**Hand-over after the customer visit: wafer front end module (EFEM) with two load ports**

The customer builds process tools for 300 mm wafers. He needs a clean cabinet that takes wafers from closed pods to his tool and back, with an operator's station on the front. Volume: 60 a year.

**Fixed by neighbours and standards**
- Pods: ports 505 mm apart, seats 900 mm high, docked pod axis 166 mm before the port door's plane. 25 wafers at 10 mm pitch, the lowest 44 mm above the seat. A full pod weighs 8 kg. Its two door latches turn 90° and need up to 1.5 N·m each.
- Tool: two openings, 336 × 50 mm, in line with the ports, centres 1,100 mm high. His gate valves bring their seals and mount on us: six M6 (columns 140 mm, rows 88 mm apart) and two 8 mm dowels 370 mm apart.
- Supplies: 230 V, 10 A; house vacuum at -80 kPa; no compressed air. Room at 20 to 30 °C.

**Targets**
- 120 wafers an hour, centre and notch found, placed within 0.2 mm.
- ISO class 1; downflow 0.35 to 0.55 m/s. Wafers touched on the back only, and not dropped in an emergency stop.
- A 2.5 kg teaching jig must ride where the wafer does.
- Two 15-inch screens, keyboard, stop button and an oxygen reading of the tool's chamber. People lean on the keyboard: 200 N.
- The operator stands right of the ports. Reaching across must make them wait.
- At most 1,850 mm wide, 2,450 mm high with signal lamps, and 800 kg. It arrives by crane, rolls into place and is bolted down.
- Build cost under 60,000 euro.

**Our side:** machine shop, sheet metal, welding and clean assembly in house; regular suppliers for castings, mouldings, extrusions, formed plastics, ceramics, coatings, circuit boards and motion parts.

**Design reasoning**

## What the numbers ask for

- 120 wafers an hour leaves 30 s for pod, alignment and tool.
- With the robot midway between the ports, a wafer in a pod lies 252.5 mm aside and 586 mm ahead of its axis, so 638 mm away. There, 0.2 mm is 1.1 arc minutes at the shoulder.
- Wafers lie from 944 to 1,184 mm high, and the tool's openings at 1,100 mm.
- A blade has 10 - 0.8 = 9.2 mm between two wafers.
- No compressed air means electric drives throughout.

## One robot, two pods, one narrow cabinet

| Question | Chosen | Rejected, and why |
|---|---|---|
| Reaching both pods | Fixed robot with shoulder, elbow and wrist driven separately | A purely radial arm meets the pods at atan(252.5/586) = 23°. A robot on a track adds an axis that the arm's reach makes needless |
| Place of the aligner | In the control bay, on a deck above the electrics | Between chamber and bay it adds at least a wafer's 300 mm: about 1,956 mm wide, over 1,850 |
| Joint gears | Strain wave, 50:1 | Ordinary planetary heads have several arc minutes of backlash, against 1.1 allowed |
| Frame | Welded steel, machined after welding | Bolted profile leaves port and robot positions to be set on every machine |
| Blade | Alumina, 3 mm | Aluminium is a fifth as stiff |
| Signal tower | Bracket on the fascia, top at 2,214 mm | On the roof the same tower ends at 1,922 + 531 = 2,453 mm, over the limit |

The cabinet is 1,640 mm wide over its panels. The ports fill the left of the front, and the screens, keyboard and oxygen analyser fill the right.

## Reach and lift

Both links are 250 mm long, and the wafer's centre is 345 mm ahead of the wrist. The wrist must stand 349 mm from the robot's axis for a pod and 375 mm for the aligner, out of 500 mm.

The lift has 330 mm of stroke and carries the pad tops from 923 to 1,253 mm. A 400 W servo on a ball screw of 10 mm lead gives 1.27 × 2π / 0.010 × 0.88 = 700 N. The whole robot, estimated at 43 kg, weighs 420 N.

Lines that twist through up to 450° wear out, so each arm joint has a slip ring with a rotary vacuum union. That costs more than looped cable.

## A blade that fits between wafers

Blade and pads are 3.4 mm high and leave 5.8 mm between wafers. A wafer alone bends the 60 × 3 mm neck by 1.26 × 230³ / (3 × 370,000 × 135) = 0.1 mm. The 2.5 kg jig gives about 66 MPa beside the clamp, with the vacuum channel taken off the section; alumina bears roughly 300 MPa.

Three PEEK rings touch the wafer's back. Vacuum holds it, and stays on when a stop cuts the motors.

## Opening a pod without dirt

The dock moves the pod 70 mm to the port door. Two keys unlock the pod's door; the port door draws it back 45 mm and sinks 360 mm. The mapper's hoop then tops out at 886 mm, below the pod seat.

The latches decide the key drive. A screw of 8 mm lead gives 100 N, and at a 15 mm crank shared by two keys that is 0.75 N·m: too little. A 2 mm lead gives 260 N and 1.95 N·m.

An 8 kg pod, 221 mm ahead of the port plate when undocked, loads it with 17 N·m. Two gussets, each with screws 100 mm apart, take that at about 87 N per upper screw.

## Air straight down

A U15 fan filter unit blows 1,092 m³/h through an opening of 1,265 × 535 mm: 0.303 / 0.677 = 0.45 m/s. It is 130 mm longer toward the aligner than the common 1,175 mm unit. That one would leave about 110 mm of a wafer there beside its opening, and almost 130 mm once the aligner has shifted the wafer by 15 mm. The air leaves through slots in the chamber floor and in the aligner's deck. Robot drives lie below the wafer or behind covers.

## Materials and processes at 60 a year

The cost aim rules out casting and moulding tools. The shelf cover's simple forming tool is used 120 times a year.

| Family | Material | Process | What it asks of the shape |
|---|---|---|---|
| Frame | S235: 50 × 50 tube, 10 mm port wall, 20 mm robot seat | Saw, laser or plasma, weld, machine, powder coat | 4 mm walls where threads are cut, else 3 mm or less |
| Skin, doors; roof | DC01; 5052, all 1.5 mm | Laser, bend, powder coat | 6 mm holes under M4 flange screws take up frame error |
| Chamber floor, partition, bulkhead, ceiling | 304 | Laser, bend, passivate | Flat, wipeable faces |
| Port and robot structure | 6061; tooling plate for the port plate | Mill or laser, anodise or coat | Pockets open to one or two sides |
| Shelf cover | ABS, 3 mm | Vacuum form, rout, paint | Skirt drafted 2.6° |
| Latch keys, pod pins, hook | 303; the keys must change to hardened 17-4PH | Turn, mill, passivate | Round bodies with milled flats |
| Blade | Alumina | Press, cut channel green, fire, grind | Two flat faces |
| Wafer pads, chuck, stop rings | PEEK ESD | Turn or mill | Simple sections |

Bought: motors, screws, rails, reducers, slip rings, drag chains, filter unit, switchgear, monitors, keyboard, analyser, light grid, castors and feet.

## Moving it and standing beside it

Four blocks on the corner posts take M16 eye bolts of 700 kg each. Castors carry 500 kg each. On an uneven floor two diagonal ones can bear nearly everything: 345 kg each at 690 kg and 800 / 2 = 400 kg each at the limit, too much for castors of 300 kg. The rest allows for an uneven share, up to 500 kg on one and 300 kg on the other; the corner loads are to be weighed. The wheels sweep 57 mm round their swivels, and the feet begin 63 mm from these. Brackets at the rear feet take two M12 floor anchors each.

A guard frame right of the ports carries a light grid, which holds the ports while the robot works on.

## Order of assembly

1. Weld, machine and coat the frame; fit castors and feet.
2. Fit electrics, partition, chamber floor, bulkhead and deck.
3. Lower in aligner and robot, built on the bench.
4. Close the ceiling and set the filter unit on it.
5. Bolt on each load port whole: two dowels, six M8.
6. Hang doors; fit skin, tower and guard.

## Check against the brief

- **Pod and tool interfaces:** met in the drawn sizes: ports 505 mm apart, seats at 900 mm, 166 mm to the door; openings of 336 × 50 mm at 1,100 mm, M6 at 140 and 88 mm, dowels 370 mm apart.
- **Latches, 1.5 N·m:** met, 1.95 N·m at both ends of the turn, and still 1.7 N·m each with the limit named below.
- **Pod, 8 kg:** met. Besides the screws above, two carriages rated at 6.37 kN each bear its 78 N.
- **120 wafers an hour; centre and notch found; 0.2 mm:** to be tested.
- **ISO class 1:** to be tested. **Downflow:** 0.45 m/s on average at the filter, whose opening ends 2 mm beyond a wafer that the aligner has shifted by 15 mm; to be tested at the aligner. Its other end leaves out 25 mm of a wafer at the left port: the opening must grow from 1,265 to at least 1,290 mm.
- **Back contact only:** met, by three rings and the aligner's 60 mm chuck. **Wafer held in a stop:** met while house vacuum lasts: 80 kPa in three bores of 14 mm holds its 1.3 N with 37 N.
- **Jig, 2.5 kg:** the blade holds it, but sags 2 mm, which the taught heights must allow for; the arm's tilt is to be tested.
- **Front controls:** met, with stop button, keyboard and two screens of 309 × 231 mm, 15 inches corner to corner. **Oxygen reading:** met while the tool's chamber stands near the room's pressure. The analyser's own pump draws the sample, as without one the tool would have to deliver it at slight pressure. The line's tightness is to be tested, since a leak would draw in room air. **Keyboard, 200 N:** to be tested; about 1 mm of sag is expected.
- **Ports wait for a reaching operator:** met only in front of the guard, from 1,015 to 1,345 mm high, as the grid looks forward from its post. Missed for a hand through the guard's open frame. The left side has no grid. A clear sheet must close the frame, and sheet and grid must both reach high and low enough that no arm passes over or under them, their span to be worked out; the left side needs the same guard. The model below still lacks this, and must have it before release.
- **Width:** met, 1,656 mm over hinges and screw heads. **Height:** met, 2,214 mm.
- **Mass, 800 kg:** estimated at 600 to 690 kg; to be weighed.
- **Crane:** met by the eye bolts' rating, with a spreader: 800 / 2 = 400 kg on each of two at an even share, out of 700 kg. **Castors:** met on an uneven floor too, with 400 kg on each of two at an even share, out of 500 kg; corner loads to be weighed. **Anchoring:** to be checked for each site.
- **230 V, 10 A:** 480/0.9 + 600/0.8 + 220 = about 1,500 W of 2,300 W; peaks to be tested, as is the heat in the bay with the room at 30 °C.
- **Vacuum, no compressed air:** met, as every drive is electric.
- **Cost:** not costed; parts and hours must be priced before release. Laser-cut sheet, catalogue drives and doing without casting and moulding tools serve it.

Weak spots that stay open:
- The arm's pin stops hold at teaching speed only; at full speed the controller's limits must stop it. These must become safety-rated, or the stops be sized for full speed.
- The hand can reach past the chamber's walls, and only the controller keeps it off them. The same safety-rated limits must cover the walls.
- If one pod latch jams, the whole 260 N can fall on one key: up to 5.5 N·m, enough to twist its 5 mm stem. So the port's board limits the key motor's current along the turn, to 3.4 N·m for both keys together. On one jammed key that is still 16 × 3,400 / (π × 5³) = 139 MPa, where annealed 303 yields in shear: the keys must be made of hardened 17-4PH instead.

design.py (build123d, millimetres) builds the pieces and their assembly, and ends with product, the parts list, where each made piece names the folder of its shop programs. Part 1 of 11:

FILE: design.py
"""Front end module for 300 mm wafers: a clean cabinet with two load ports, a robot, an aligner and a control bay."""
from collections import defaultdict
from contextlib import contextmanager
from functools import partial
from itertools import accumulate, combinations
from math import acos, asin, atan2, copysign, cos, degrees, hypot, pi, radians, sin, tan
from typing import NamedTuple

from build123d import *


X, Y, Z = Vector(1, 0, 0), Vector(0, 1, 0), Vector(0, 0, 1)
HERE, ORIGIN, CUT, SIDES = Location(), Vector(0, 0, 0), Mode.SUBTRACT, (-1, 1)
FACING_FRONT, FACING_REAR = Rot(90, 0, 0), Rot(0, 0, 180) * Rot(90, 0, 0)  # z points out of that wall, y up
FACING_LEFT, FACING_RIGHT = Rot(0, 0, -90) * Rot(90, 0, 0), Rot(0, 0, 90) * Rot(90, 0, 0)
UPRIGHT = FACING_FRONT * Rot(0, 0, 90)  # x points up, z to the front
ALONG_Y, OVER = Rot(0, 0, 90), Rot(180, 0, 0)

# ---- Fasteners: those on motors, pulleys, levers, slides and the robot's links are set with medium thread locker
CAP, BUTTON, FLANGED, SUNK, GRUB = "ISO4762", "ISO7380", "ISO 7380-2", "ISO10642", "ISO4026"
SCREW_NAME = {CAP: "Cap screw", BUTTON: "Button screw", FLANGED: "Flange screw", SUNK: "Countersunk screw", GRUB: "Set screw"}
PITCH = {3: 0.5, 4: 0.7, 5: 0.8, 6: 1, 8: 1.25, 10: 1.5, 12: 1.75, 16: 2}
CLEAR = {3: 3.4, 4: 4.5, 5: 5.5, 6: 6.6, 8: 9}
PANEL_HOLE, SCREW_FLANGE = 6, (9.4, 0.8)  # the skin and the filter unit float by 1 each way under their M4 flange screws; their flange: diameter, thickness
COUNTERBORE = {3: 6.2, 4: 8, 5: 9.5, 6: 11, 8: 14}
LEAD_IN, PILOT_PLAY, PIN_GRIP, RELIEF = 0.5, 0.04, 0.02, 2.5
DOWEL, DOWEL_SLOT = (8, 18), (13, 8.1)  # two locate a module: one in a hole, one in a slot
HEADS = {  # diameter, height, key
    CAP: {3: (5.5, 3, 2.5), 4: (7, 4, 3), 5: (8.5, 5, 4), 6: (10, 6, 5), 8: (13, 8, 6)},
    BUTTON: {3: (5.7, 1.65, 2), 4: (7.6, 2.2, 2.5), 5: (9.5, 2.75, 3), 6: (10.5, 3.3, 4)},
    FLANGED: {4: (7.6, 2.2, 2.5)},
    SUNK: {4: (8.96, 2.48, 2.5), 5: (11.2, 3.1, 3)},
    GRUB: {3: (3, 0, 1.5), 4: (4, 0, 2)},
}


class Row(NamedTuple):
    """The screws of one fastening: their heads bear at points, and their shanks run along way through grip, then into the thread."""
    kind: str
    m: int
    length: int
    points: list
    way: Vector
    grip: float

    def moved(self, place):
        return self._replace(points=[point(place, p) for p in self.points], way=heading(place, self.way))


def point(place, p=ORIGIN):
    return (place * Pos(*p)).position


def heading(place, way):
    return point(place, way) - place.position


def grid(xs, ys, zs):
    """Every point with one of these x, y and z; a single number stands for itself."""
    xs, ys, zs = ([v] if isinstance(v, (int, float)) else v for v in (xs, ys, zs))
    return [Vector(x, y, z) for x in xs for y in ys for z in zs]


def ring(d, count, z, start=0):
    return [Vector(d / 2, 0, z).rotate(Axis.Z, start + 360 * k / count) for k in range(count)]


def both(half, middle=0):
    return (middle - half, middle + half)


def spaced(count, pitch, middle=0):
    return [middle + (k - (count - 1) / 2) * pitch for k in range(count)]


# ---- Cabinet
LEFT, RIGHT, SKIRT, SEAM, TOP = -555, 1085, 55, 1570, 1922
BACK = 800
MIDDLE = (LEFT + RIGHT) / 2
SHEET, PANEL_GAP, SKIN = 1.5, 3, 30  # SKIN: from the front skin to the port wall
SHEET_EDGE_BREAK = 0.3  # blanks that are too large to tumble are brushed on both faces before they are bent and coated; their edges are drawn square
PORT_PITCH = 505
PORT_X = dict(zip("AB", both(PORT_PITCH / 2)))

# Welded frame; the threads for all that is screwed to it are drilled and tapped after welding, through templates
TUBE, TUBE_WALL, WALL_T = 50, 4, 10
FRAME_X, FRAME_Y, FRAME_Z = (LEFT + SHEET, RIGHT - SHEET), (SKIN + WALL_T, BACK), (110, TOP - SHEET)
LEFT_POST, MID_POST, RIGHT_POST = FRAME_X[0] + TUBE / 2, 510, FRAME_X[1] - TUBE / 2
FRONT_POST, REAR_POST = FRAME_Y[0] + TUBE / 2, BACK - TUBE / 2
FLOOR, DECK, CEILING = FRAME_Z[0] + TUBE, 780, SEAM
BASE_RAIL, DECK_RAIL, CEILING_RAIL, TOP_RAIL = (z - TUBE / 2 for z in (FLOOR, DECK, CEILING, FRAME_Z[1]))
CHAMBER_X, BAY_X = (LEFT_POST + TUBE / 2, MID_POST - TUBE / 2), (MID_POST + TUBE / 2, RIGHT_POST - TUBE / 2)
INNER_Y = (FRONT_POST + TUBE / 2, REAR_POST - TUBE / 2)
DEPTH_MIDDLE, BAY_MIDDLE = sum(FRAME_Y) / 2, sum(BAY_X) / 2
LIFTING_M, LIFTING_H = 16, 28  # a block on each corner post, flush with the roof, takes an eye bolt DIN 580 M16 for the crane
POST_L, RAIL_L, CROSS_L, BAY_L = TOP - LIFTING_H - FRAME_Z[0], BAY_X[1] - CHAMBER_X[0], INNER_Y[1] - INNER_Y[0], BAY_X[1] - BAY_X[0]
ROBOT_Y, SEAT, SEAT_RECESS = 455, (360, 400, 20), 4
SEAT_RAIL = (SEAT[0] + TUBE) / 2
STEM_HOLE, VENT = 18, 3.2
FOAM_TAPE = (15, 4, 2.8)  # width, thickness, as squeezed
LEDGE = (40, 20, 1.5)  # seam welded along each side rail; the ceiling's ends lie on it, on foam tape
PORT_TOP, GUARD_Z = 1384, (843, 1397)
STILE_X = (489, 534)  # the stile between port B and the doors
HINGE_X = 1065
SQUARE, LIGHT_SQUARE = (TUBE, TUBE, TUBE_WALL), (TUBE, TUBE, 3)  # the light one has no threads in its wall
BEARER, FLOOR_T, FLOOR_SLOT_X = (20, 20, 2), 2.5, (295, 410)  # the chamber's floor bears a fitter who kneels on it
TUBES = {  # width, depth, wall, length, direction, where each copy starts
    "Front base rail": (*SQUARE, RAIL_L, X, grid(CHAMBER_X[0], FRONT_POST, BASE_RAIL)),
    "Left front post": (*SQUARE, POST_L, Z, grid(LEFT_POST, FRONT_POST, FRAME_Z[0])),
    "Right front post": (*SQUARE, POST_L, Z, grid(RIGHT_POST, FRONT_POST, FRAME_Z[0])),
    "Front mid post": (*SQUARE, CEILING - TUBE - FLOOR, Z, grid(MID_POST, FRONT_POST, FLOOR)),
    "Front ceiling rail": (*SQUARE, RAIL_L, X, grid(CHAMBER_X[0], FRONT_POST, CEILING_RAIL)),
    "Front top rail": (*SQUARE, RAIL_L, X, grid(CHAMBER_X[0], FRONT_POST, TOP_RAIL)),
    "Cross rail": (*LIGHT_SQUARE, CROSS_L, Y, grid((LEFT_POST, RIGHT_POST), INNER_Y[0], (BASE_RAIL, CEILING_RAIL, TOP_RAIL))
                   + grid((*both(SEAT_RAIL), MID_POST), INNER_Y[0], BASE_RAIL)),
    "Deck bearer": (*SQUARE, CROSS_L, Y, grid((MID_POST, RIGHT_POST), INNER_Y[0], DECK_RAIL)),
    "Floor bearer": (*BEARER, CROSS_L, Y, grid((CHAMBER_X[0] + BEARER[0] / 2, *both(sum(FLOOR_SLOT_X) / 2), CHAMBER_X[1] - BEARER[0] / 2), INNER_Y[0], FLOOR - BEARER[1] / 2)),
    "Ceiling ledge": (*LEDGE, CROSS_L, Y, grid(both((RAIL_L - LEDGE[0]) / 2, MIDDLE), INNER_Y[0], CEILING - FOAM_TAPE[2] - LEDGE[1] / 2)),
    "Rear base rail": (*SQUARE, RAIL_L, X, grid(CHAMBER_X[0], REAR_POST, BASE_RAIL)),
    "Left rear post": (*SQUARE, POST_L, Z, grid(LEFT_POST, REAR_POST, FRAME_Z[0])),
    "Right rear post": (*SQUARE, POST_L, Z, grid(RIGHT_POST, REAR_POST, FRAME_Z[0])),
    "Rear mid post": (*SQUARE, CEILING - TUBE - FLOOR, Z, grid(MID_POST, REAR_POST, FLOOR)),
    "Deck rail": (*LIGHT_SQUARE, BAY_L, X, grid(BAY_X[0], REAR_POST, DECK_RAIL)),
    "Rear ceiling rail": (*SQUARE, RAIL_L, X, grid(CHAMBER_X[0], REAR_POST, CEILING_RAIL)),
    "Rear top rail": (*SQUARE, RAIL_L, X, grid(CHAMBER_X[0], REAR_POST, TOP_RAIL)),
    "Lifting block": (TUBE, TUBE, 0, LIFTING_H, Z, grid((LEFT_POST, RIGHT_POST), (FRONT_POST, REAR_POST), TOP - LIFTING_H)),
}
STILES = {  # those without a wall are solid bar
    "Left stile": (65, SKIN, 2, PORT_TOP - SKIRT, Z, grid(LEFT + 65 / 2, SKIN / 2, SKIRT)),
    "Middle stile": (30, SKIN, 2, PORT_TOP - SKIRT, Z, grid(0, SKIN / 2, SKIRT)),
    "Latch stile": (STILE_X[1] - STILE_X[0], SKIN, 0, GUARD_Z[1] - SKIRT, Z, grid(sum(STILE_X) / 2, SKIN / 2, SKIRT)),
    "Hinge stile": (RIGHT - HINGE_X, FRAME_Y[0], 0, SEAM - 1 - SKIRT, Z, grid((HINGE_X + RIGHT) / 2, FRAME_Y[0] / 2, SKIRT)),
}
WALL_AT = Pos(0, SKIN, FRAME_Z[0]) * FACING_FRONT
WALL_OPENING = (420, FLOOR, 1270)  # width, bottom, top
SEAT_AT = Pos(0, ROBOT_Y, FRAME_Z[0])
FOOT_PLATE, FOOT_D, FOOT_M, FOOT_STEM, FOOT_INSET = ((-60, 150), (-TUBE / 2, 75), 12), 100, 16, (-62, 30), 70
FOOT_AT = [Pos(x, y, FRAME_Z[0] - FOOT_PLATE[2]) * Rot(0, 0, turn)
           for x in (LEFT + FOOT_INSET, RIGHT - FOOT_INSET) for y, turn in ((FRONT_POST, 0), (REAR_POST, 180))]
CASTOR_POINT, CASTOR_STEM = Vector(110, 27, 0), (12, 12)  # beside the foot, so that the machine rolls on a wide base; thread, length
CASTOR_H, CASTOR_WHEEL, CASTOR_TRAIL = 93, 65, 22
ANCHOR, ANCHOR_HOLES, ANCHOR_HOLE = (120, 115, 6), grid(both(35), -90, 0), 14  # ties each rear foot to two M12 floor anchors: width, reach, thickness
ANCHOR_SHIM = 12  # under the bracket, so that the machine rolls and levels; shimmed on site
ANCHOR_WAY = (ANCHOR[0] + 10, 2 * (FOOT_AT[0].position.Z + 3 - SKIRT), 5)  # notch in the skirt of each rear panel
ANCHOR_WAY_AT = [Pos(at.position.X, BACK + SHEET, SKIRT) * FACING_REAR for at in FOOT_AT[1::2]]
TROUGH_W, TROUGH_LIP, TROUGH_HANGER, TROUGH_AT = 240, 18, 36, Pos(0, 405, 60)  # carries the cables under the floor
TROUGH_RAILS = {1: LEFT_POST, 7: -SEAT_RAIL, 8: SEAT_RAIL, 9: MID_POST, 4: RIGHT_POST}  # the cross rails from which it hangs

# Skin
TOP_SCREW_X, PANEL_SCREW_Z = spaced(3, 720, MIDDLE), (BASE_RAIL, 720, 1310, TOP - LIFTING_H - 12)
FASCIA_DEPTH, FASCIA_SCREW_Y, PANEL_SCREW_Y = 64, FRONT_POST - 12, (FRONT_POST + 13, REAR_POST)
FASCIA = (RIGHT - LEFT, TOP - SEAM - 2)
FASCIA_AT = Pos(MIDDLE, 0, TOP - FASCIA[1] / 2) * FACING_FRONT
FASCIA_RETURN = FRAME_Y[0] - PANEL_GAP  # its side flanges end before the posts, so that it fits whatever the frame's width
FASCIA_SCREWS = Row(FLANGED, 4, 8, grid(TOP_SCREW_X, FASCIA_SCREW_Y, TOP), -Z, SHEET)
HEADER = (STILE_X[1] - LEFT, SEAM - 1 - PORT_TOP - PANEL_GAP)
HEADER_AT = Pos(LEFT + HEADER[0] / 2, 0, SEAM - 1 - HEADER[1] / 2) * FACING_FRONT
HEADER_SCREWS = Row(CAP, 5, 20, grid(both(420), FRAME_Y[0], (1420, 1500)), -Y, WALL_T)
JACK_Z, JACK_TAG = 1486, 22  # the reach of its solder tag
JACK_AT, TAP_AT = Pos(459, 0, JACK_Z) * FACING_FRONT, [Pos(x, 0, JACK_Z) * FACING_FRONT for x in (354, 389)]
# Sides, back and roof
WALL_H = TOP - SKIRT
LEFT_PANEL_AT, RIGHT_PANEL_AT = Pos(LEFT, BACK + SHEET, SKIRT) * FACING_LEFT, Pos(RIGHT, BACK + SHEET, SKIRT) * FACING_RIGHT
LEFT_PANEL_SCREWS = Row(FLANGED, 4, 8, grid(LEFT, PANEL_SCREW_Y, PANEL_SCREW_Z), X, SHEET)
RIGHT_PANEL_SCREWS = Row(FLANGED, 4, 8, grid(RIGHT, PANEL_SCREW_Y, PANEL_SCREW_Z), -X, SHEET)
REAR_PANEL_AT = Pos(MID_POST, BACK + SHEET, SKIRT) * FACING_REAR
CHAMBER_BACK_SCREWS = Row(FLANGED, 4, 8, grid((LEFT_POST, MID_POST - 12), BACK + SHEET, PANEL_SCREW_Z), -Y, SHEET)
BAY_BACK_SCREWS = Row(FLANGED, 4, 8, grid((MID_POST + 12, RIGHT_POST), BACK + SHEET, PANEL_SCREW_Z), -Y, SHEET)
SLIT, SLIT_Z, SLIT_FRAME = (336, 50), 1100, (400, 110, 12)
SLIT_AT = [Pos(x, BACK + SHEET, SLIT_Z) * FACING_REAR for x in PORT_X.values()]
# The slit frames stand on a beam of the frame; the process tool's gate valves, which bring their own seals, are pinned and bolted to them
SLIT_BEAM, SLIT_BEAM_AT, SLIT_WAY = (130, 8), Pos(0, BACK, SLIT_Z) * FACING_FRONT, (SLIT[0] + 4, SLIT[1] + 4, 5)
SLIT_SCREWS = Row(CAP, 5, 16, grid(both(185), both(40), 6.5), -Z, 6.5 + SHEET)
TOOL_BOLTS, TOOL_BOLT_M, TOOL_PINS = grid(spaced(3, 140), both(44), 0), 6, grid(both(185), 0, 0)
STIFFENER, STIFFENER_BRIM = (CHAMBER_X[1] - CHAMBER_X[0] - 20, 40, 15), 18  # length, width and depth of the hat
STIFFENER_AT = [Pos(sum(CHAMBER_X) / 2, BACK, z) * FACING_FRONT for z in (600, 1330)]
ROOF = (FRAME_X[1] - FRAME_X[0] - 1, BACK - FASCIA_DEPTH - PANEL_GAP)
ROOF_AT = Pos(MIDDLE, BACK - 0.5 - ROOF[1] / 2, FRAME_Z[1])
ROOF_SCREWS = Row(FLANGED, 4, 8, grid(TOP_SCREW_X[::2], PANEL_SCREW_Y, TOP), -Z, SHEET)

# Doors: each has its origin at the foot of its hinge edge, on the jamb
DOOR_DEPTH, DOOR_SPLIT = 24, 781
BAY_DOOR_W = HINGE_X - STILE_X[1] - 2 * PANEL_GAP
HINGE_D, HINGE_L, HINGE_OUT, HINGE_LEAF = 14, 78, 7.2, 1.4
HINGE_SCREWS = Row(BUTTON, 4, 8, grid(-HINGE_LEAF, both(25), -31), X, HINGE_LEAF)
LATCH, HANDLE, LATCH_THROW, LATCH_BOLT = (21, 45, 36), (51, 103, 67.5), 8, (16, -19, -14)  # width, height, from the jamb; bolt: height, back, front
LATCH_SLOT_R, LATCH_SLOT_DEPTH = 2.5, 6


class Door(NamedTuple):
    at: Location
    w: float
    h: float
    hinges: tuple
    latch: tuple
    latches: tuple
    swing: float
    frame_tab: Location

    def earth_tabs(self):
        """The ends of its earth strap: on the door, and on the frame."""
        return self.at * Pos(-45, self.frame_tab.position.Y, -SHEET) * OVER, self.at * self.frame_tab

    def hinge_places(self):
        return [self.at * Pos(0, y, 0) for y in self.hinges]

    def latch_places(self):
        return [self.at * Pos(self.latch[2] - self.w - 2 * PANEL_GAP, y, 0) for y in self.latches]


UPPER_DOOR = Door(Pos(HINGE_X, 0, DOOR_SPLIT + 1) * FACING_FRONT, BAY_DOOR_W, SEAM - DOOR_SPLIT - 3, (74, 674), HANDLE, (384,), 195, Pos(-15, 600, -FRAME_Y[0]))
LOWER_DOOR = Door(Pos(HINGE_X, 0, SKIRT) * FACING_FRONT, BAY_DOOR_W, DOOR_SPLIT - SKIRT - 2, (116, 633), LATCH, (76, 644), 218, Pos(-15, 420, -FRAME_Y[0]))
SERVICE_DOOR = Door(Pos(LEFT, INNER_Y[0], FLOOR + PANEL_GAP) * FACING_LEFT, CROSS_L - 2 * PANEL_GAP, CEILING - TUBE - FLOOR - 2 * PANEL_GAP,
                    (200, 1150), LATCH, (850,), 187, Pos(0, 400, -40) * Rot(0, -90, 0))
DOORS, EARTH_TAB = (UPPER_DOOR, LOWER_DOOR, SERVICE_DOOR), 11
LOCK, LOCK_CAM, LOCK_SQUARE = (16, 9), (8, 33, 2.5), 6  # thread and plug; the cam's half width, reach and thickness
LOCK_AT, LOCK_SWEEP = LOWER_DOOR.latch_places()[1] * Pos(0, -39, 0), (-30, 10)  # it keeps the mains shut away, and stands open while its key is in
LOCK_SCREW = Row(BUTTON, 4, 8, grid(0, 0, LATCH_BOLT[2] - LOCK_CAM[2]), Z, 0.2)
PANE, PANE_AT = (460, 480, 4), SERVICE_DOOR.at * Pos(-CROSS_L / 2, 950, -SHEET)
PANE_SIGHT, PANE_FRAME_T = (416, 436, 20), 4
PANE_SCREWS = Row(BUTTON, 4, 10, grid(both(PANE[0] / 2 - 10), spaced(3, PANE[1] / 2 - 10), SHEET), -Z, SHEET + PANE[2])
DOOR_SEAL_T, DOOR_SEAL_SPAN = 3.8, (-15.5, -6.5)  # a hollow D section, which the service door wipes without shedding
INTERLOCK, INTERLOCK_Z, ARMATURE = (28, 120, 28), 1350, (22, 88, 22.5)
INTERLOCK_AT = Pos(LEFT + 38, INNER_Y[1], INTERLOCK_Z) * FACING_FRONT
INTERLOCK_SCREWS = Row(CAP, 4, 35, grid(0, both(50), INTERLOCK[2]), -Z, INTERLOCK[2])
MAGNET_AT = Pos(LEFT + SHEET, INNER_Y[1] - 18, INTERLOCK_Z) * FACING_RIGHT
MAGNET_SCREWS = Row(BUTTON, 4, 8, grid(0, both(39), -SHEET), Z, SHEET)
DOOR_SWITCH, DOOR_SWITCH_AT = (44, 24, 24), [Pos(BAY_X[0], FRONT_POST, z) * FACING_RIGHT for z in both(33, DOOR_SPLIT)]  # one for each bay door
DOOR_SWITCH_SCREWS = Row(CAP, 4, 30, grid(both(12), 0, DOOR_SWITCH[2]), -Z, DOOR_SWITCH[2])

# Controls on the front
MONITOR, MONITOR_BODY, SCREEN, SCREEN_ROOM = (386, 306, 8), (366, 286, 34), (309, 231), 1
MONITOR_X, MONITOR_TILT, HOOD, HOOD_OUT = 813, 15, (408, 336), 56
MONITOR_CLAMP_AT, MONITOR_CLAMP_L = [Rot(0, 0, turn) * Pos(MONITOR_BODY[0] / 2, 0, -MONITOR_BODY[2]) for turn in (0, 180)], 196
MONITOR_CLAMP_SCREW = Row(BUTTON, 4, 8, grid(-10, both(MONITOR_CLAMP_L / 2 - 8), -SHEET), Z, SHEET)
LOWER_MONITOR_AT = Pos(MONITOR_X, 0, 1401) * FACING_FRONT
HOOD_AT = Pos(MONITOR_X + 2, -HOOD_OUT, 1742) * Rot(90 + MONITOR_TILT, 0, 0)
CONTROLS_X = 800
BUTTON_PLATE_AT, BUTTON_WINDOW, BUTTON_PLATE = Pos(CONTROLS_X - 2, SHEET, 1169) * FACING_FRONT, (243, 91, 15), (280, 115, 2)
BUTTON_STUDS, STUD_FOOT = grid(both(BUTTON_PLATE[0] / 2 - 9), both(BUTTON_PLATE[1] / 2 - 9), 0), 5.5
WELD_STUD = (4, 10, 1, 3.5, 2)  # ISO 13918 PT: thread, length, flange, neck, start of the thread
P_CLIP, P_CLIP_AT = (5, 10, 1.2, 10.5), Pos(BUTTON_STUDS[2] - Z * BUTTON_PLATE[2]) * OVER  # grips the door loop: cable, width, band, cable from the stud
P_CLIP_EYE = Vector(0, -P_CLIP[3], P_CLIP[0] / 2 + P_CLIP[2])
SWITCH_AT = [Pos(x, SHEET, 1162) * FACING_FRONT for x in spaced(3, 64, CONTROLS_X)]
SWITCH_NECK = 22
KEYBOARD_TILT, KEYBOARD_FOLD, TRAY, KEYBOARD = 17, 90, (376, 170, 4), (336, 114, 4)
TORQUE_HINGE = (16, 116, 13)  # knuckle, length, axis from the door
TORQUE_HINGE_AT = Pos(CONTROLS_X, -TORQUE_HINGE[2], 900)
TRAY_LIFT, TRAY_OUT, TRAY_LEAF = 5.5, 15, (19, 6)  # leaf: its reach under the tray, its thickness
TRAY_LEAF_AT = TORQUE_HINGE_AT * Rot(KEYBOARD_TILT, 0, 0)
TRAY_AT = TRAY_LEAF_AT * Pos(0, -TRAY_OUT - TRAY[1] / 2, TRAY_LIFT)
TRAY_SCREWS = Row(BUTTON, 5, 10, grid(both(30), TRAY[1] / 2 - 7, 0), -Z, TRAY[2])
KEYBOARD_AT = TRAY_AT * Pos(0, -3, 0)
KEYBOARD_SCREWS = Row(BUTTON, 3, 10, grid(spaced(4, 101), both(62), 0) + grid(both(174), both(42), 0), -Z, TRAY[2])
KEY_PITCH, KEY_CAP, TRACKBALL = (19, 20), 14, (140, -12)
KEYBOARD_BRACKET, KEYBOARD_BRACKET_AT = (122, 36, 9), Pos(CONTROLS_X - 2, 0, 927) * FACING_FRONT
BRACKET_SCREWS = Row(BUTTON, 4, 16, grid(spaced(3, 40), 6, KEYBOARD_BRACKET[2]), -Z, KEYBOARD_BRACKET[2] + SHEET)
# The keyboard's moment goes from a backing plate into a hat, which the door closes to a box, and from there into a tube between the hinges
BACKING, BACKING_AT = (160, 80, 4), Pos(0, -4, -SHEET)
DOOR_TUBE = (30, 20, 1.5, UPPER_DOOR.hinges[1] - UPPER_DOOR.hinges[0] + HINGE_L)  # width, depth, wall, length
DOOR_TUBE_AT = Pos(HINGE_X - PANEL_GAP - SHEET - DOOR_TUBE[0] / 2, SHEET + DOOR_TUBE[1] / 2, UPPER_DOOR.hinge_places()[0].position.Z - HINGE_L / 2)
DOOR_HAT = (BAY_DOOR_W - DOOR_TUBE[0] - 5, BACKING[1] + 8, DOOR_TUBE[1])
DOOR_HAT_AT = Pos(DOOR_TUBE_AT.position.X - (DOOR_TUBE[0] + DOOR_HAT[0]) / 2, SHEET, (KEYBOARD_BRACKET_AT * BACKING_AT).position.Z) * FACING_REAR
LEAF_SCREWS = Row(SUNK, 4, 8, grid(both(30), -11, KEYBOARD_BRACKET[2]), -Z, 4)
GROMMET, GROMMET_AT = (44, 20), Pos(940, 0, 898) * FACING_FRONT
HAT_GROMMET_AT = GROMMET_AT * Pos(0, 0, -SHEET - DOOR_HAT[2]) * OVER
ANALYSER_WINDOW, ANALYSER_WINDOW_AT = (302, 182, 28), Pos(809, 0, 245) * FACING_FRONT
ANALYSER, ANALYSER_AT = (266, 133, 250), Pos(806, 11, 235.5) * FACING_FRONT
ANALYSER_DISPLAY, FLOW_METER_X = ((-82, -15), (-12, 37)), 81
ANALYSER_STUDS, ANALYSER_LAMPS = grid(both(123), both(29), 0), grid(10, (11, -20, -33), 0)
ANALYSER_FACE_T, LAMP_CARRIER = 3, (both(7, 10), (-40, 18), (-3, -2))
ANALYSER_PANEL_AT = ANALYSER_WINDOW_AT * Pos(0, 0, -FRAME_Y[0])
ANALYSER_PANEL_SCREWS = Row(BUTTON, 4, 8, grid(spaced(3, 150, ANALYSER_WINDOW_AT.position.X), FRAME_Y[0] - SHEET, BASE_RAIL), Y, SHEET)
TOWER_AT, TOWER_OUT = Pos(-388, 0, 1683), 62
TOWER_D, POLE_D, POLE_H, TOWER_BASE, TOWER_TIER, TOWER_CAP = 43, 22, 240, 80, 38.5, 57
TOWER_COLOURS = {"Blue": "#1569b8", "Green": "#137a2c", "Amber": "#d97a10", "Red": "#8f1418"}
TOWER_SCREWS = Row(BUTTON, 5, 10, grid(0, SHEET, (-15, -65)), -Y, SHEET)

# Guard beside port B
PROFILE, GUARD_X, GUARD_OUT = 30, 518, 420
GUARD_POST_AT = Pos(GUARD_X, PROFILE / 2 - GUARD_OUT, GUARD_Z[0])
GUARD_ARM_AT = [Pos(GUARD_X, 0, GUARD_Z[0] + PROFILE / 2) * FACING_FRONT, Pos(GUARD_X, 0, GUARD_Z[1] - PROFILE / 2) * FACING_FRONT * Rot(0, 0, 180)]
# A rod through the core of each arm ties the post to the port wall
TIE_NUT, TIE_WAY = (10, 10, 6), 9  # diameter, height, thread length; the rods' way through the stile
GUARD_TIE = Row(GRUB, 6, 449, grid(0, 0, GUARD_OUT - TIE_NUT[1]), -Z, GUARD_OUT - TIE_NUT[1] + SKIN)
STILE_STEP = (-PROFILE, GUARD_X - (PROFILE + sum(STILE_X)) / 2), (PORT_TOP - SKIRT, PORT_TOP - SKIRT + PROFILE)  # cut from the stile beside the upper arm's seat
GUARD_ANGLE = (20, 32, 4)
GUARD_WALL_SCREW = Row(BUTTON, 6, 12, grid(0, PROFILE / 2 + 22, GUARD_ANGLE[2]), -Z, GUARD_ANGLE[2])
GUARD_ARM_SCREW = Row(BUTTON, 6, 12, grid(0, PROFILE / 2 + GUARD_ANGLE[2], 22), -Y, GUARD_ANGLE[2])
SLOT_NUT, SLOT_NUT_AT = [(3.8, 0.4), (3.8, 2.2), (6.8, 2.2), (6.8, 4.6), (4.6, 7)], Pos(0, PROFILE / 2, GUARD_ARM_SCREW.points[0].Z)  # half width and depth
GRID_Z = (122, 552)  # the light grid, above the post's foot
GUARD_BORE, GUARD_BORE_Z, GRID_CABLE_HOLE = 8, 79, Vector(499, 0, 890)
PROFILE_CORE, PROFILE_R = 6.8, 2
PROFILE_SLOT = [(4, 0), (4, 2.2), (8.2, 2.2), (8.2, 4.6), (3.8, 9)]  # half width and depth of slot 8
GRID_SCREWS = Row(BUTTON, 5, 25, grid(0, -PROFILE / 2 - 1, (131, 429)), Y, 1)

# Clean chamber
FLOOR_AT = Pos(0, DEPTH_MIDDLE, FLOOR)
FLOOR_SCREWS = Row(BUTTON, 4, 8, grid(both(455), (FRONT_POST, REAR_POST), FLOOR + FLOOR_T), -Z, FLOOR_T)
PARTITION_AT = Pos(CHAMBER_X[1], DEPTH_MIDDLE, FLOOR) * FACING_LEFT
PARTITION_SCREWS = Row(BUTTON, 4, 8, grid(CHAMBER_X[1] - SHEET, (FRONT_POST + 5, REAR_POST - 5), both(220, (FLOOR + DECK) / 2)), X, SHEET)
BULKHEAD_Y, BULKHEAD_T, DECK_T = 178, 2, 10
BULKHEAD_AT = Pos(CHAMBER_X[1], BULKHEAD_Y, DECK)
BULKHEAD_SCREWS = [Row(BUTTON, 4, 8, grid(x - BULKHEAD_T, FRONT_POST + 5, both(240, 1150)), X, BULKHEAD_T) for x in (CHAMBER_X[1], BAY_X[1])]
DECK_AT = Pos(BAY_MIDDLE, DEPTH_MIDDLE, DECK)
DECK_SCREWS = Row(CAP, 4, 16, grid((MID_POST, RIGHT_POST), both(240, 465), DECK + DECK_T), -Z, DECK_T)
DECK_SLOT, DECK_SLOTS = (110, 10), grid(spaced(8, 25, 145), 240, 0) + grid(spaced(2, 25, 220), (-165, -40), 0)  # they draw clean air over the aligner's far side
ROUND_GROMMET = (8, 5, 12, 1.8)  # hole, bore, flange, its thickness
BULKHEAD_GROMMET_AT = [*(Pos(CHAMBER_X[1] - BULKHEAD_T, y, z) * FACING_LEFT for y, z in ((150, JACK_Z), (130, CEILING - 20))), Pos(850, BULKHEAD_Y, 1200) * FACING_FRONT,
                       Pos(CHAMBER_X[1] - BULKHEAD_T, 110, JACK_Z) * FACING_LEFT]
CEILING_T, CEILING_FLANGE, CEILING_FRONT = 4, 30, FRAME_Y[0] + 1
CEILING_SEAL_AT = [Pos(x, DEPTH_MIDDLE, CEILING - FOAM_TAPE[2]) for x in both(RAIL_L / 2 - 26, MIDDLE)]
FASCIA_FOOT_SCREWS = Row(FLANGED, 4, 12, grid(both(748, MIDDLE), CEILING_FRONT + CEILING_T, CEILING + 20), -Y, CEILING_T)  # from behind, through the ceiling's flange
FASCIA_BOSS, FASCIA_BOSS_AT = 12, [Pos(p - Y * CEILING_T) * FACING_FRONT for p in FASCIA_FOOT_SCREWS.points]
CEILING_AT = Pos(MIDDLE, DEPTH_MIDDLE, CEILING) * OVER
CEILING_SCREWS = Row(BUTTON, 4, 10, grid(TOP_SCREW_X, (FRONT_POST, REAR_POST + 5), CEILING + CEILING_T), -Z, CEILING_T)
FFU, FFU_FILTER, FFU_RIM, FFU_INLET, FFU_FAN = (1305, 575, 300), 70, 20, 232, 310
FFU_AT = Pos(255, ROBOT_Y, CEILING + CEILING_T)  # its opening also covers a wafer that the aligner has shifted
FFU_SCREWS = Row(FLANGED, 4, 8, grid(both(FFU[0] / 2 + 15), both(220), 3), -Z, 3)
IONISER, IONISER_AT = (800, 24, 30), Pos(0, 215, CEILING)
IONISER_SCREWS = Row(BUTTON, 4, 6, grid(both(300), -75, -2), Z, 2)

# Electrics
PLATE_T, PLATE_Y, PLATE_W, PLATE_FLANGE = 4, 450, 460, 35
BAY_FLOOR = FLOOR + PLATE_T
BAY_FLOOR_AT = Pos(BAY_MIDDLE, DEPTH_MIDDLE, FLOOR)
BAY_CABLE_HOLE, CEILING_CABLE_HOLE = Vector(665, 405, FLOOR), Vector(952, 130, CEILING)
BAY_CABLE_WAY, CEILING_CABLE_WAY, WIRE_DEPTH = (130, 74, 15), (76, 32, 10), 25
BAY_FLOOR_SCREWS = Row(BUTTON, 4, 10, grid(both(238, BAY_MIDDLE), (FRONT_POST, REAR_POST), BAY_FLOOR), -Z, PLATE_T)
PLATE_AT = Pos(BAY_MIDDLE, PLATE_Y, BAY_FLOOR) * FACING_FRONT
PLATE_SCREWS = [Row(BUTTON, 4, 10, grid(both(200, BAY_MIDDLE), PLATE_Y + 23, z), way, PLATE_T) for z, way in ((BAY_FLOOR + PLATE_T, -Z), (DECK - PLATE_T, Z))]
ANALYSER_SCREWS = Row(BUTTON, 4, 8, grid(both(ANALYSER[0] / 2 + 10, ANALYSER_AT.position.X), 180, BAY_FLOOR + 2), -Z, 2)
DIN_L, DIN_W, DIN_H, DIN_START, TERMINAL_PITCH, TERMINALS = 420, 35, 7.5, -180, 6.2, 20
POWER_RAIL_AT, TERMINAL_RAIL_AT = PLATE_AT * Pos(0, 525, 0), PLATE_AT * Pos(0, 80, 0)
CONTROL_RAIL_AT = Pos(BAY_MIDDLE, BULKHEAD_Y, 1020) * FACING_FRONT
DIN_SCREWS = Row(BUTTON, 4, 6, grid(both(195), 0, 1), -Z, 1)
RAIL_STUD, CLINCH = (DIN_SCREWS.m, 8), (1.5, 1)  # the control rail sits on clinch studs; a stud's head: diameter as a share of the thread's, height
DIN_DEVICES = {  # width, height, depth, nose height, shoulder depth
    "Breaker": (35.6, 85, 68, 45, 44), "Contactor": (45, 85, 97, 51, 68), "Power supply": (85, 125, 128, 110, 115),
    "Safety relay": (22.5, 100, 115, 80, 95), "Logic controller": (110, 100, 75, 60, 62), "Pressure controller": (70, 90, 60, 45, 44),
    "Stepper drive": (75, 100, 80, 70, 66), "Terminal block": (TERMINALS * TERMINAL_PITCH, 48, 42, 33, 31.5), "Earth block": (4 * TERMINAL_PITCH, 48, 42, 33, 31.5),
    "Circuit protector": (41, 125, 121, 105, 110), "End clamp": (8, 45, 30, 30, 22), "Aligner controller": (45, 100, 90, 70, 75),
}
POWER_ROW = ["End clamp", *["Breaker"] * 4, *["Contactor"] * 2, "Power supply", "Circuit protector", "End clamp"]
TERMINAL_ROW = ["End clamp", "Terminal block", "Earth block"]  # the earth terminals are screwed to the rail, and end the row
CONTROL_ROW = ["End clamp", "Safety relay", "Logic controller", "Pressure controller", "Aligner controller", "Stepper drive", "End clamp"]
EARTH_STUD, EARTH_LUG, EARTH_AT = (5, 15), (9.5, 0.8, 20), PLATE_AT * Pos(60, 122, 0)  # lug: ring, its thickness, reach
EARTH_WASHER = (5.3, 10, 0.6, 8)  # DIN 6797 A: bore, outside, thickness, teeth
# The supply's earth lands on a bar beside the gland, which is bolted to a bare land of the frame
EARTH_BAR, EARTH_BAR_AT = (12, 80, 10), Pos(BAY_X[0], REAR_POST, 420) * FACING_RIGHT  # width, length, height
EARTH_BAR_WAYS = grid(-EARTH_BAR[0] / 2, spaced(4, 12), EARTH_BAR[2] / 2)
EARTH_BAR_SCREWS = Row(CAP, 5, 16, grid(0, both(32), EARTH_BAR[2]), -Z, EARTH_BAR[2])
DUCT, DUCT_AT = (40, 60), [PLATE_AT * Pos(0, y, 0) for y in (160, 420)]
DUCT_BEAD, DUCT_LID_T = (0.6, 3), 1.2  # the lid snaps over the bead: its height, its width
DUCT_SCREWS = Row(BUTTON, 4, 6, grid(both(180), 0, 2), -Z, 2)
DRIVE_Y, DRIVE_BODY, DUCT_SLOTS = 290, 143, (16, 25)
SERVO_DRIVE, SERVO_DRIVE_AT = (40, 168, 170), [PLATE_AT * Pos(x, DRIVE_Y, 0) for x in spaced(4, 52, -110)]
MOTION_CONTROLLER, MOTION_CONTROLLER_AT = (150, 168, 120), PLATE_AT * Pos(115, DRIVE_Y, 0)
DRIVE_SCREWS = Row(BUTTON, 4, 8, grid(0, both(78), 3), -Z, 3)
COMPUTER, COMPUTER_AT = (240, 170, 85), Pos(720, 655, BAY_FLOOR)
COMPUTER_SCREWS = Row(BUTTON, 4, 8, grid(both(COMPUTER[0] / 2 + 10), 0, 2), -Z, 2)
MANIFOLD, MANIFOLD_AT = (40, 130, 30), Pos(570, 180, BAY_FLOOR) * Rot(0, 0, 180)  # behind the lower door, where its switches can be set
MANIFOLD_SCREWS = Row(CAP, 4, 35, [Vector(13 * s, 57 * s, MANIFOLD[2]) for s in SIDES], -Z, MANIFOLD[2])
VACUUM_M, VACUUM_TUBE, TUBE_HOLE = 5, 3, point(MANIFOLD_AT, X * -65)
VALVE, VACUUM_SWITCH, INLET_FITTING = (22, 40), (13, 30), (14, 16)  # diameter, height
SUPPLY_TUBE, TUBE_STOP = 6, 4  # its diameter, and the height at which it stops in the fitting
VALVE_POINTS = grid(0, spaced(4, 24), MANIFOLD[2])  # a valve draws through its stud, and passes vacuum on through its face
GALLERY, GALLERY_THREAD, GALLERY_AT = (11, 105), (12, 1, 10), Pos(0, -MANIFOLD[1] / 2, 12) * FACING_FRONT  # diameter, depth; size, pitch, length
OUTLET_POINTS, OUTLET_BORE, OUTLET_THREAD, VALVE_DROP = [p + (0, 7.5, -7) for p in VALVE_POINTS], 4.2, 8, 2
ISOLATOR_AT, GLAND_AT, BAY_FAN_AT = (Pos(x, BACK + SHEET, z) * FACING_REAR for x, z in ((640, 620), (640, 330), (900, 600)))
INLET_AT = [Pos(x, BACK + SHEET, 330) * FACING_REAR for x in (880, MANIFOLD_AT.position.X)]
HOST_AT, TOOL_SOCKET_AT = (Pos(780, BACK + SHEET, z) * FACING_REAR for z in (330, 400))
PANEL_TAB_AT = {"Bay back": Pos(980, BACK, 420) * FACING_FRONT, "Right panel": Pos(RIGHT - SHEET, 340, 420) * FACING_LEFT}  # earth tabs of the panels round the mains
ISOLATOR_SCREWS = Row(BUTTON, 4, 10, grid(both(24), both(24), 0)[::3], -Z, SHEET)
FAN, FAN_T, FAN_HOLES, FAN_GUARD = 80, 25, both(35.75), (88, 3)
FAN_SCREWS = Row(CAP, 4, 35, grid(FAN_HOLES, FAN_HOLES, FAN_T), -Z, FAN_T)
FLOOR_FAN_SCREWS = FAN_SCREWS._replace(points=FAN_SCREWS.points[::3])  # a fan that lies on a floor is held across its corners
BAY_FAN_SCREWS, BEHIND_SHEET = Row(CAP, 3, 30, grid(FAN_HOLES, FAN_HOLES, -SHEET)[::3], Z, SHEET + FAN_T), Pos(0, 0, -SHEET) * OVER


# ---- Bought drive parts, at their catalogue sizes
class Guide(NamedTuple):
    """A profile rail with its carriage."""
    rail: tuple  # width, height
    pitch: float
    m: int
    sink: float
    block: tuple  # length, width, height of its top
    gap: float
    holes: float
    screw: int

    def rail_screws(self, length):
        grip = self.rail[1] - self.sink
        return Row(CAP, self.m, self.screw, grid(spaced(int((length - 16) // self.pitch) + 1, self.pitch), 0, grip), -Z, grip)

    def block_screws(self, length, grip, centres=(ORIGIN,)):
        return Row(CAP, self.m, length, [c + p for c in centres for p in grid(both(self.holes / 2), both(self.holes / 2), self.block[2] + grip)], -Z, grip)


class Motor(NamedTuple):
    square: float
    length: float
    bolts: float
    m: int
    flange: float  # 0: tapped from the front
    pilot: tuple
    shaft: tuple
    holes: int = 4

    def plug(self):
        return Vector(0, self.square / 2 + (6 if self.flange else 2), 7 - self.length)

    def screws(self, length, wall=0):
        if self.flange:
            return Row(CAP, self.m, length, ring(self.bolts, self.holes, -self.flange, 45), Z, self.flange)
        return Row(CAP, self.m, length, ring(self.bolts, self.holes, wall, 45), -Z, wall)


class Reducer(NamedTuple):
    """A hollow strain wave unit. Its flange seats on z = 0, its output looks up."""
    flange: tuple  # diameter, thickness, bolt circle, screws, thread
    body: tuple  # diameter, depth
    output: tuple  # diameter, height, bolt circle, screws, thread
    shaft: tuple  # diameter, bore
    inlet: tuple  # diameter, depth of its end, bolt circle

    def flange_screws(self):
        return Row(CAP, self.flange[4], 16, ring(*self.flange[2:4], self.flange[1]), -Z, self.flange[1])

    def output_screws(self):
        grip = 15 - self.output[4]
        return Row(CAP, self.output[4], 16, ring(*self.output[2:4], grip, 180 / self.output[3]), -Z, grip)

    def pulley_screws(self, hub):
        grip = PULLEY_BELL[1] if hub == ARM_HUB else hub - PULLEY_RIM[0]
        return Row(CAP, 3, grip + 4, ring(self.inlet[2], 3, hub - grip), Z, grip)


class Loop(NamedTuple):
    """A hanging drag chain: x runs down its fixed leg, z across to the moving one."""
    r: float
    links: tuple  # in the fixed and in the moving leg

    def legs(self):
        return both(self.r, self.r + CHAIN[1] / 2)

    def bend(self):
        return self.links[0] * CHAIN_PITCH

    def end(self):
        return (self.links[0] - self.links[1]) * CHAIN_PITCH

    def bracket_at(self):
        return Pos(self.end() + CHAIN_PITCH / 2, 0, 2 * self.r + CHAIN[1] + CHAIN_GAP + CHAIN_WALL) * OVER


CHAIN, CHAIN_ROOM, CHAIN_PITCH, CHAIN_GAP, CHAIN_BRACKET_W = (34, 15), (25, 10), 20, 0.2, 58  # width and height, outside and inside
CHAIN_WALL = (CHAIN[1] - CHAIN_ROOM[1]) / 2
CHAIN_SCREWS = Row(BUTTON, 3, 8, grid(CHAIN_PITCH / 2, both(4), CHAIN_WALL), -Z, CHAIN_WALL)
CHAIN_BRACKET_SCREWS = Row(BUTTON, 3, 8, grid(0, both(CHAIN_BRACKET_W / 2 - 4.5), CHAIN_WALL), -Z, CHAIN_WALL)
MINI = Guide((15, 10), 40, 3, 4.5, (58.8, 32, 16), 4, 25, 10)
HEAVY = Guide((15, 15), 60, 4, 5.3, (61.4, 34, 28), 4.3, 26, 16)
BUFFER, LIFT_BUFFER = (10, 24, 4, 6), (14, 40, 8, 10)  # diameter, height, stud, its length; they meet the sliding piece, above its carriages
OVERTRAVEL = 2  # from each end of a working stroke, which is taught, to its buffer
STEPPER = Motor(42.3, 50, 43.84, 3, 0, (22, 2), (8, 120), 2)
HOOK_MOTOR = Motor(42.3, 30, 43.84, 3, 0, (22, 2), (5, 30), 2)
SPIN_MOTOR = Motor(42.3, 40, 43.84, 3, 0, (22, 2), (8, 24), 2)
PORT_MOTOR = Motor(56.4, 96, 66.67, 4, 5, (38.1, 1.6), (8, 21))
LIFT_SERVO = Motor(60, 136, 70, 5, 7.5, (50, 3), (14, 30))
SHOULDER_SERVO = Motor(40, 82, 46, 4, 5, (30, 2.5), (8, 25), 2)
ARM_SERVO = Motor(40, 56, 46, 4, 5, (30, 2.5), (8, 25), 2)
SHOULDER_GEAR = Reducer((115, 9, 102, 8, 4), (90, 27.5), (76, 21, 57, 8, 4), (35, 29), (42, 34.5, 35.5))
ELBOW_GEAR = Reducer((95, 8, 84, 6, 3), (74, 25.5), (62, 19, 46, 8, 4), (26, 21), (34, 31.5, 27.5))
WRIST_GEAR = Reducer((74, 7, 64, 6, 3), (54, 26), (45, 19, 34, 6, 3), (18, 14), (27, 32.5, 20.5))
GEAR_RATIO = 50
SHAFT_KEY, SHAFT_FLAT = {8: 3, 10: 3, 14: 5}, 0.5
BELT_PITCH, BELT_W, BELT_T, PULLEY_W = 3, 9, 1.3, 16
SMALL_TEETH, LARGE_TEETH, LIFT_TEETH = 24, 48, 30
TOOTH_GROOVE, PULLEY_RIM, PULLEY_SPIGOT = (1.9, 0.3), (2, 14), (1, 2.5)  # HTD 3M groove: diameter, its centre under the tips; spigot: wall, height
TOOTH_TIP = 0.3  # the radius that opens each groove to the root of the belt's tooth
PULLEY_BELL = (3, 6)  # the elbow's and the wrist's pulley are hollow, to go over the rotary unions: wall, floor
BELT_TAKE_UP = 1.5  # how far a motor slides each way to tension its belt
PULLEY_SCREWS = {bore: Row(GRUB, 3, 4, grid(0, bore / 2 + 0.4 * key + 4, PULLEY_W / 2), -Y, 0) for bore, key in SHAFT_KEY.items()}  # on the key
# Ball screw 16 x 10: z = 0 at the shoulder on the fixed support
BALL_D, BALL_LEAD, BALL_L, BALL_JOURNAL, BALL_END, BALL_TAIL = 16, 10, 440, (12, 36), (10, 15), (10, 11)
BALL_NUT, BALL_FLANGE = (28, 57), (48, 10, 40)
BALL_KEY, BALL_KEY_AT = (3, 3, 10), Pos(0, BALL_END[0] / 2 - 1.8, -BALL_JOURNAL[1] - BALL_END[1] / 2)  # DIN 6885 A
NUT_SCREWS = Row(CAP, 5, 20, ring(38, 4, -BALL_FLANGE[1], 45), Z, BALL_FLANGE[1])
SUPPORT, SUPPORT_AXIS, SUPPORT_FOOT = (60, 43), 25, 35
FIXED_SPAN, FREE_SPAN = (-27, -2), both(10, BALL_L + 4)
FIXED_SCREWS, FREE_SCREWS = (Row(CAP, 6, 45, grid(both(23), SUPPORT_AXIS - SUPPORT_FOOT, z), Y, SUPPORT_FOOT) for z in (both(6.5, sum(FIXED_SPAN) / 2), sum(FREE_SPAN) / 2))
# Short slide: a lead screw stepper and miniature rails; x = 0 at the nut's seat at the start of the stroke
LEAD_Z, LEAD_NUT = 24, (22, 3.5, 10.2, 15)
STEPPER_AT = Pos(-30, 0, LEAD_Z) * Rot(0, 90, 0) * Rot(0, 0, 90)
STAND, STAND_EAR = (10, 44, 46), (70, 8)
STAND_AT = Pos(STEPPER_AT.position.X + STAND[0] / 2, 0, 0)
STAND_SCREWS = Row(CAP, 4, 14, grid(0, both(29), STAND_EAR[1]), -Z, STAND_EAR[1])
STEPPER_SCREWS = STEPPER.screws(14, STAND[0]).moved(STEPPER_AT)
LEAD_NUT_SCREWS = Row(CAP, 3, 10, grid(-LEAD_NUT[1], both(8), LEAD_Z), X, LEAD_NUT[1])
SLIDE_L, SLIDE_W, NOSE_H, BUFFER_Y = 64, 46, 38, -19  # on one rail, the buffers stand beside the lead screw

class LeadScrew(NamedTuple):
    motor: str
    nut: str
    lead: float
    force: float


class Slide(NamedTuple):
    stroke: float
    rails: tuple
    rail_piece: str
    screw: int  # length of the screws into the carriages
    across: bool = False  # two screws across the corners of each carriage, where the load only presses on them

    def rail_places(self):
        return [Pos((SLIDE_L + self.stroke) / 2, y, 0) for y in self.rails]

    def rail_length(self):
        return self.stroke + 2 * OVERTRAVEL + round(MINI.block[0])

    def buffers(self):
        return grid(both((self.stroke + SLIDE_L + BUFFER[0]) / 2 + OVERTRAVEL, (SLIDE_L + self.stroke) / 2), min(self.rails[0], BUFFER_Y), 0)

    def block_screws(self):
        row = MINI.block_screws(self.screw, self.screw - 3.5, grid(SLIDE_L / 2, self.rails, 0))
        return row._replace(points=row.points[::4] + row.points[3::4]) if self.across else row


FAST_SCREW = LeadScrew("Stepper", "Lead nut", 8, 100)  # 0.3 N m at 45 %
KEY_SCREW = LeadScrew("Key stepper", "Key nut", 2, 260)  # 0.3 N m at 28 %: 1.95 N m on each key
DOCK_SLIDE = Slide(70, both(44), "Dock rail", 30, True)
DOOR_SLIDE = Slide(45, both(30), "Door rail", 16)
MAPPER_SLIDE = DOOR_SLIDE._replace(rails=(0,))
SHORT_SLIDE = Slide(30, (0,), "Short rail", 16)
PILLAR, BOARD_SPACER, BOARD_T = 50, 6, 1.6

# ---- Load port: x = 0 on its middle
PORT_W, PORT_BOTTOM, PORT_SPLIT, PORT_FACE = 470, 117, 778, 20
PORT_T = SKIN - PORT_FACE
PORT_PLATE_AT = Pos(0, PORT_FACE, PORT_BOTTOM) * FACING_FRONT
BEZEL_AT = Pos(0, 0, PORT_SPLIT) * FACING_FRONT
SIDE_BAR_W = 30
BOLT_X, BOLT_SINK = both((PORT_W - SIDE_BAR_W) / 2), 12
SIDE_BAR_AT = [Pos(x, 0, PORT_BOTTOM) * FACING_FRONT for x in BOLT_X]
UPPER_BOLTS, LOWER_BOLTS = (Row(CAP, 8, 30, grid(BOLT_X, BOLT_SINK, z), Y, SKIN - BOLT_SINK) for z in (1256, (274, 679)))
PORT_DOWEL_AT = [Pos(x, FRAME_Y[0], 480) * FACING_FRONT for x in BOLT_X]
SIDE_BAR_SCREWS, BEZEL_SCREWS = (Row(SUNK, 4, 20, grid(BOLT_X, SKIN, z), -Y, PORT_T) for z in ((180, 740), 820))  # the seal frame's screws hold the bezel as well
SEAT_Z, DOOR_Y, DOOR_FROM_WAFER = 900, 35, 166
DOOR_AT = Pos(0, DOOR_Y, SEAT_Z + 166.5) * FACING_FRONT
PORT_DOOR, DOOR_R, DOOR_GAP = (365, 307, 12), 20, 2
PORT_OPENING, BEZEL_EDGE = (394, 339, 4), 1  # 2 clear of a pod's rim, 390 x 335
BEZEL_FACETS, FACET_DROP = (45, 55), 4  # widths of the mitred faces that fall back to its sides and to its top
BEZEL_SLOPE = 30  # the same at the top as at the sides
SEAL_FRAME, SEAL_FRAME_AT = (416, 364, 10), Pos(0, SKIN, DOOR_AT.position.Z) * FACING_FRONT
SEAL_REBATE, BEAM_WAY = DOOR_Y - SKIN, (5, 2.5)  # the face that a pod's rim meets lies in the door's plane; the beam's groove in it: width, depth
SEAL_SCREWS = Row(CAP, 3, 20, grid((*both(149), *both(196)), 175, 14) + grid(both(196), -175, 14), -Z, 14)
SLIM_HEAD, BEAM_CABLE_HOLE = (14.5, 10, 3.5), Vector(-195, PORT_FACE, 430)
SLIM_HEAD_AT = [Rot(0, 0, turn) * Pos(0, (SEAL_FRAME[1] - SLIM_HEAD[1]) / 2, -SEAL_REBATE - SLIM_HEAD[2] - 0.1) for turn in (0, 180)]
SILL_NOTCH, SILL_AT = (264, 866), Pos(0, PORT_FACE, 867) * FACING_FRONT
SILL_SCREWS = Row(BUTTON, 3, 8, grid(both(60), 5, 2), -Z, 2)
LAMPS_AT, LAMP_WINDOW, LAMP_PANEL, LAMP_SINK = Pos(0, 0, 1294) * FACING_FRONT, (361, 54, 5), (380, 68, 3), 2
LAMP_COLOURS = {"Yellow": "#c9cf3a", "Green": "#1f7a3e", "Blue": "#24479c", "Amber": "#d08a3a", "Red": "#9c2b32"}
LAMP_ROW, LAMP_D = ("Yellow", "Green", "Blue", "Blue", "Blue", "Green", "Amber", "Red", "Green"), 22
LAMP_X, LENS_PLAY = spaced(len(LAMP_ROW), 37), 0.1
LAMP_GROOVE_X, LAMP_GROOVE = -207, 8
LAMP_BOARD, LAMP_BOARD_AT = (360, 44), LAMPS_AT * Pos(0, 0, BOARD_SPACER - PORT_FACE)
PORT_BOARD, PORT_BOARD_AT = (90, 160), Pos(-142, PORT_FACE - BOARD_SPACER, 400) * FACING_FRONT
LAMP_PLUG = (17 - LAMP_BOARD[0] / 2, -9)
PORT_PLUGS = {name: (x, y) for y, xs, names in ((58, spaced(5, 15), ("lamps", "shelf", "dock", "hook", "table")), (30, both(38), ("beam", "encoder")),
                                                (-68, spaced(3, 25), ("host", "supply", "lift")), (-73, [-12.5], ["fan"])) for x, name in zip(xs, names)}
LAMP_BOARD_SCREWS = Row(BUTTON, 3, 6, grid(both(LAMP_BOARD[0] / 2 - 6), 0, BOARD_T), -Z, BOARD_T)
PORT_BOARD_SCREWS = Row(BUTTON, 3, 6, grid(both(PORT_BOARD[0] / 2 - 5), both(PORT_BOARD[1] / 2 - 5), BOARD_T), -Z, BOARD_T)
# Covers
SHELF_Z, LEDGE_Z, RAMP_Z, PODIUM_Z, SHELF_T, SHELF_EDGE = 750, 846, 864, 881, 3, 6
SHELF_DRAFT = 2.6  # lets the skirt off its forming tool
SHELF_FRONT, RAMP_Y, PODIUM_EDGE, PODIUM_DRAFT = -431, -140, 9, 12
SHELF_PLAN = [(203, 30), (203, -285, 500), (169, SHELF_FRONT, 52)]  # the right half
PODIUM_PLAN = [(130, 30), (130, SHELF_FRONT - 13, 56)]
SHELF_AT = Pos(0, 0, SHELF_Z)
SHELF_OPENING = (128, -414, -38)
SHELF_SCREWS = Row(BUTTON, 4, 10, grid(both(105), (-110, -332), PODIUM_Z), -Z, SHELF_T)
LEDGE_SENSOR_AT, ACCESS_BUTTON_AT = [Pos(x, -373, LEDGE_Z) for x in both(148)], Pos(91, -396, PODIUM_Z)
LEDGE_SENSOR, ACCESS_BUTTON = (9, 30), (27, 13)
LOWER_COVER_AT = Pos(0, 0, 50)
LOWER_COVER_W, LOWER_COVER_OUT = 406, 202
LOWER_COVER_PLAN = [(LOWER_COVER_W / 2, PORT_FACE - 1), (LOWER_COVER_W / 2, -92, 60), (165, -LOWER_COVER_OUT, 20)]  # the right half
COVER_WINDOW, COVER_WINDOW_AT = 50, Pos(0, -LOWER_COVER_OUT, 237) * FACING_FRONT
COVER_POST = (16, 20, 45)
COVER_POST_AT = [Pos(s * (LOWER_COVER_W / 2 - SHEET - COVER_POST[0] / 2), PORT_FACE, 620) * FACING_FRONT * Rot(0, 0, 90 - 90 * s) for s in SIDES]
COVER_POST_SCREW = Row(SUNK, 5, 20, grid(0, 0, -PORT_T), Z, PORT_T)
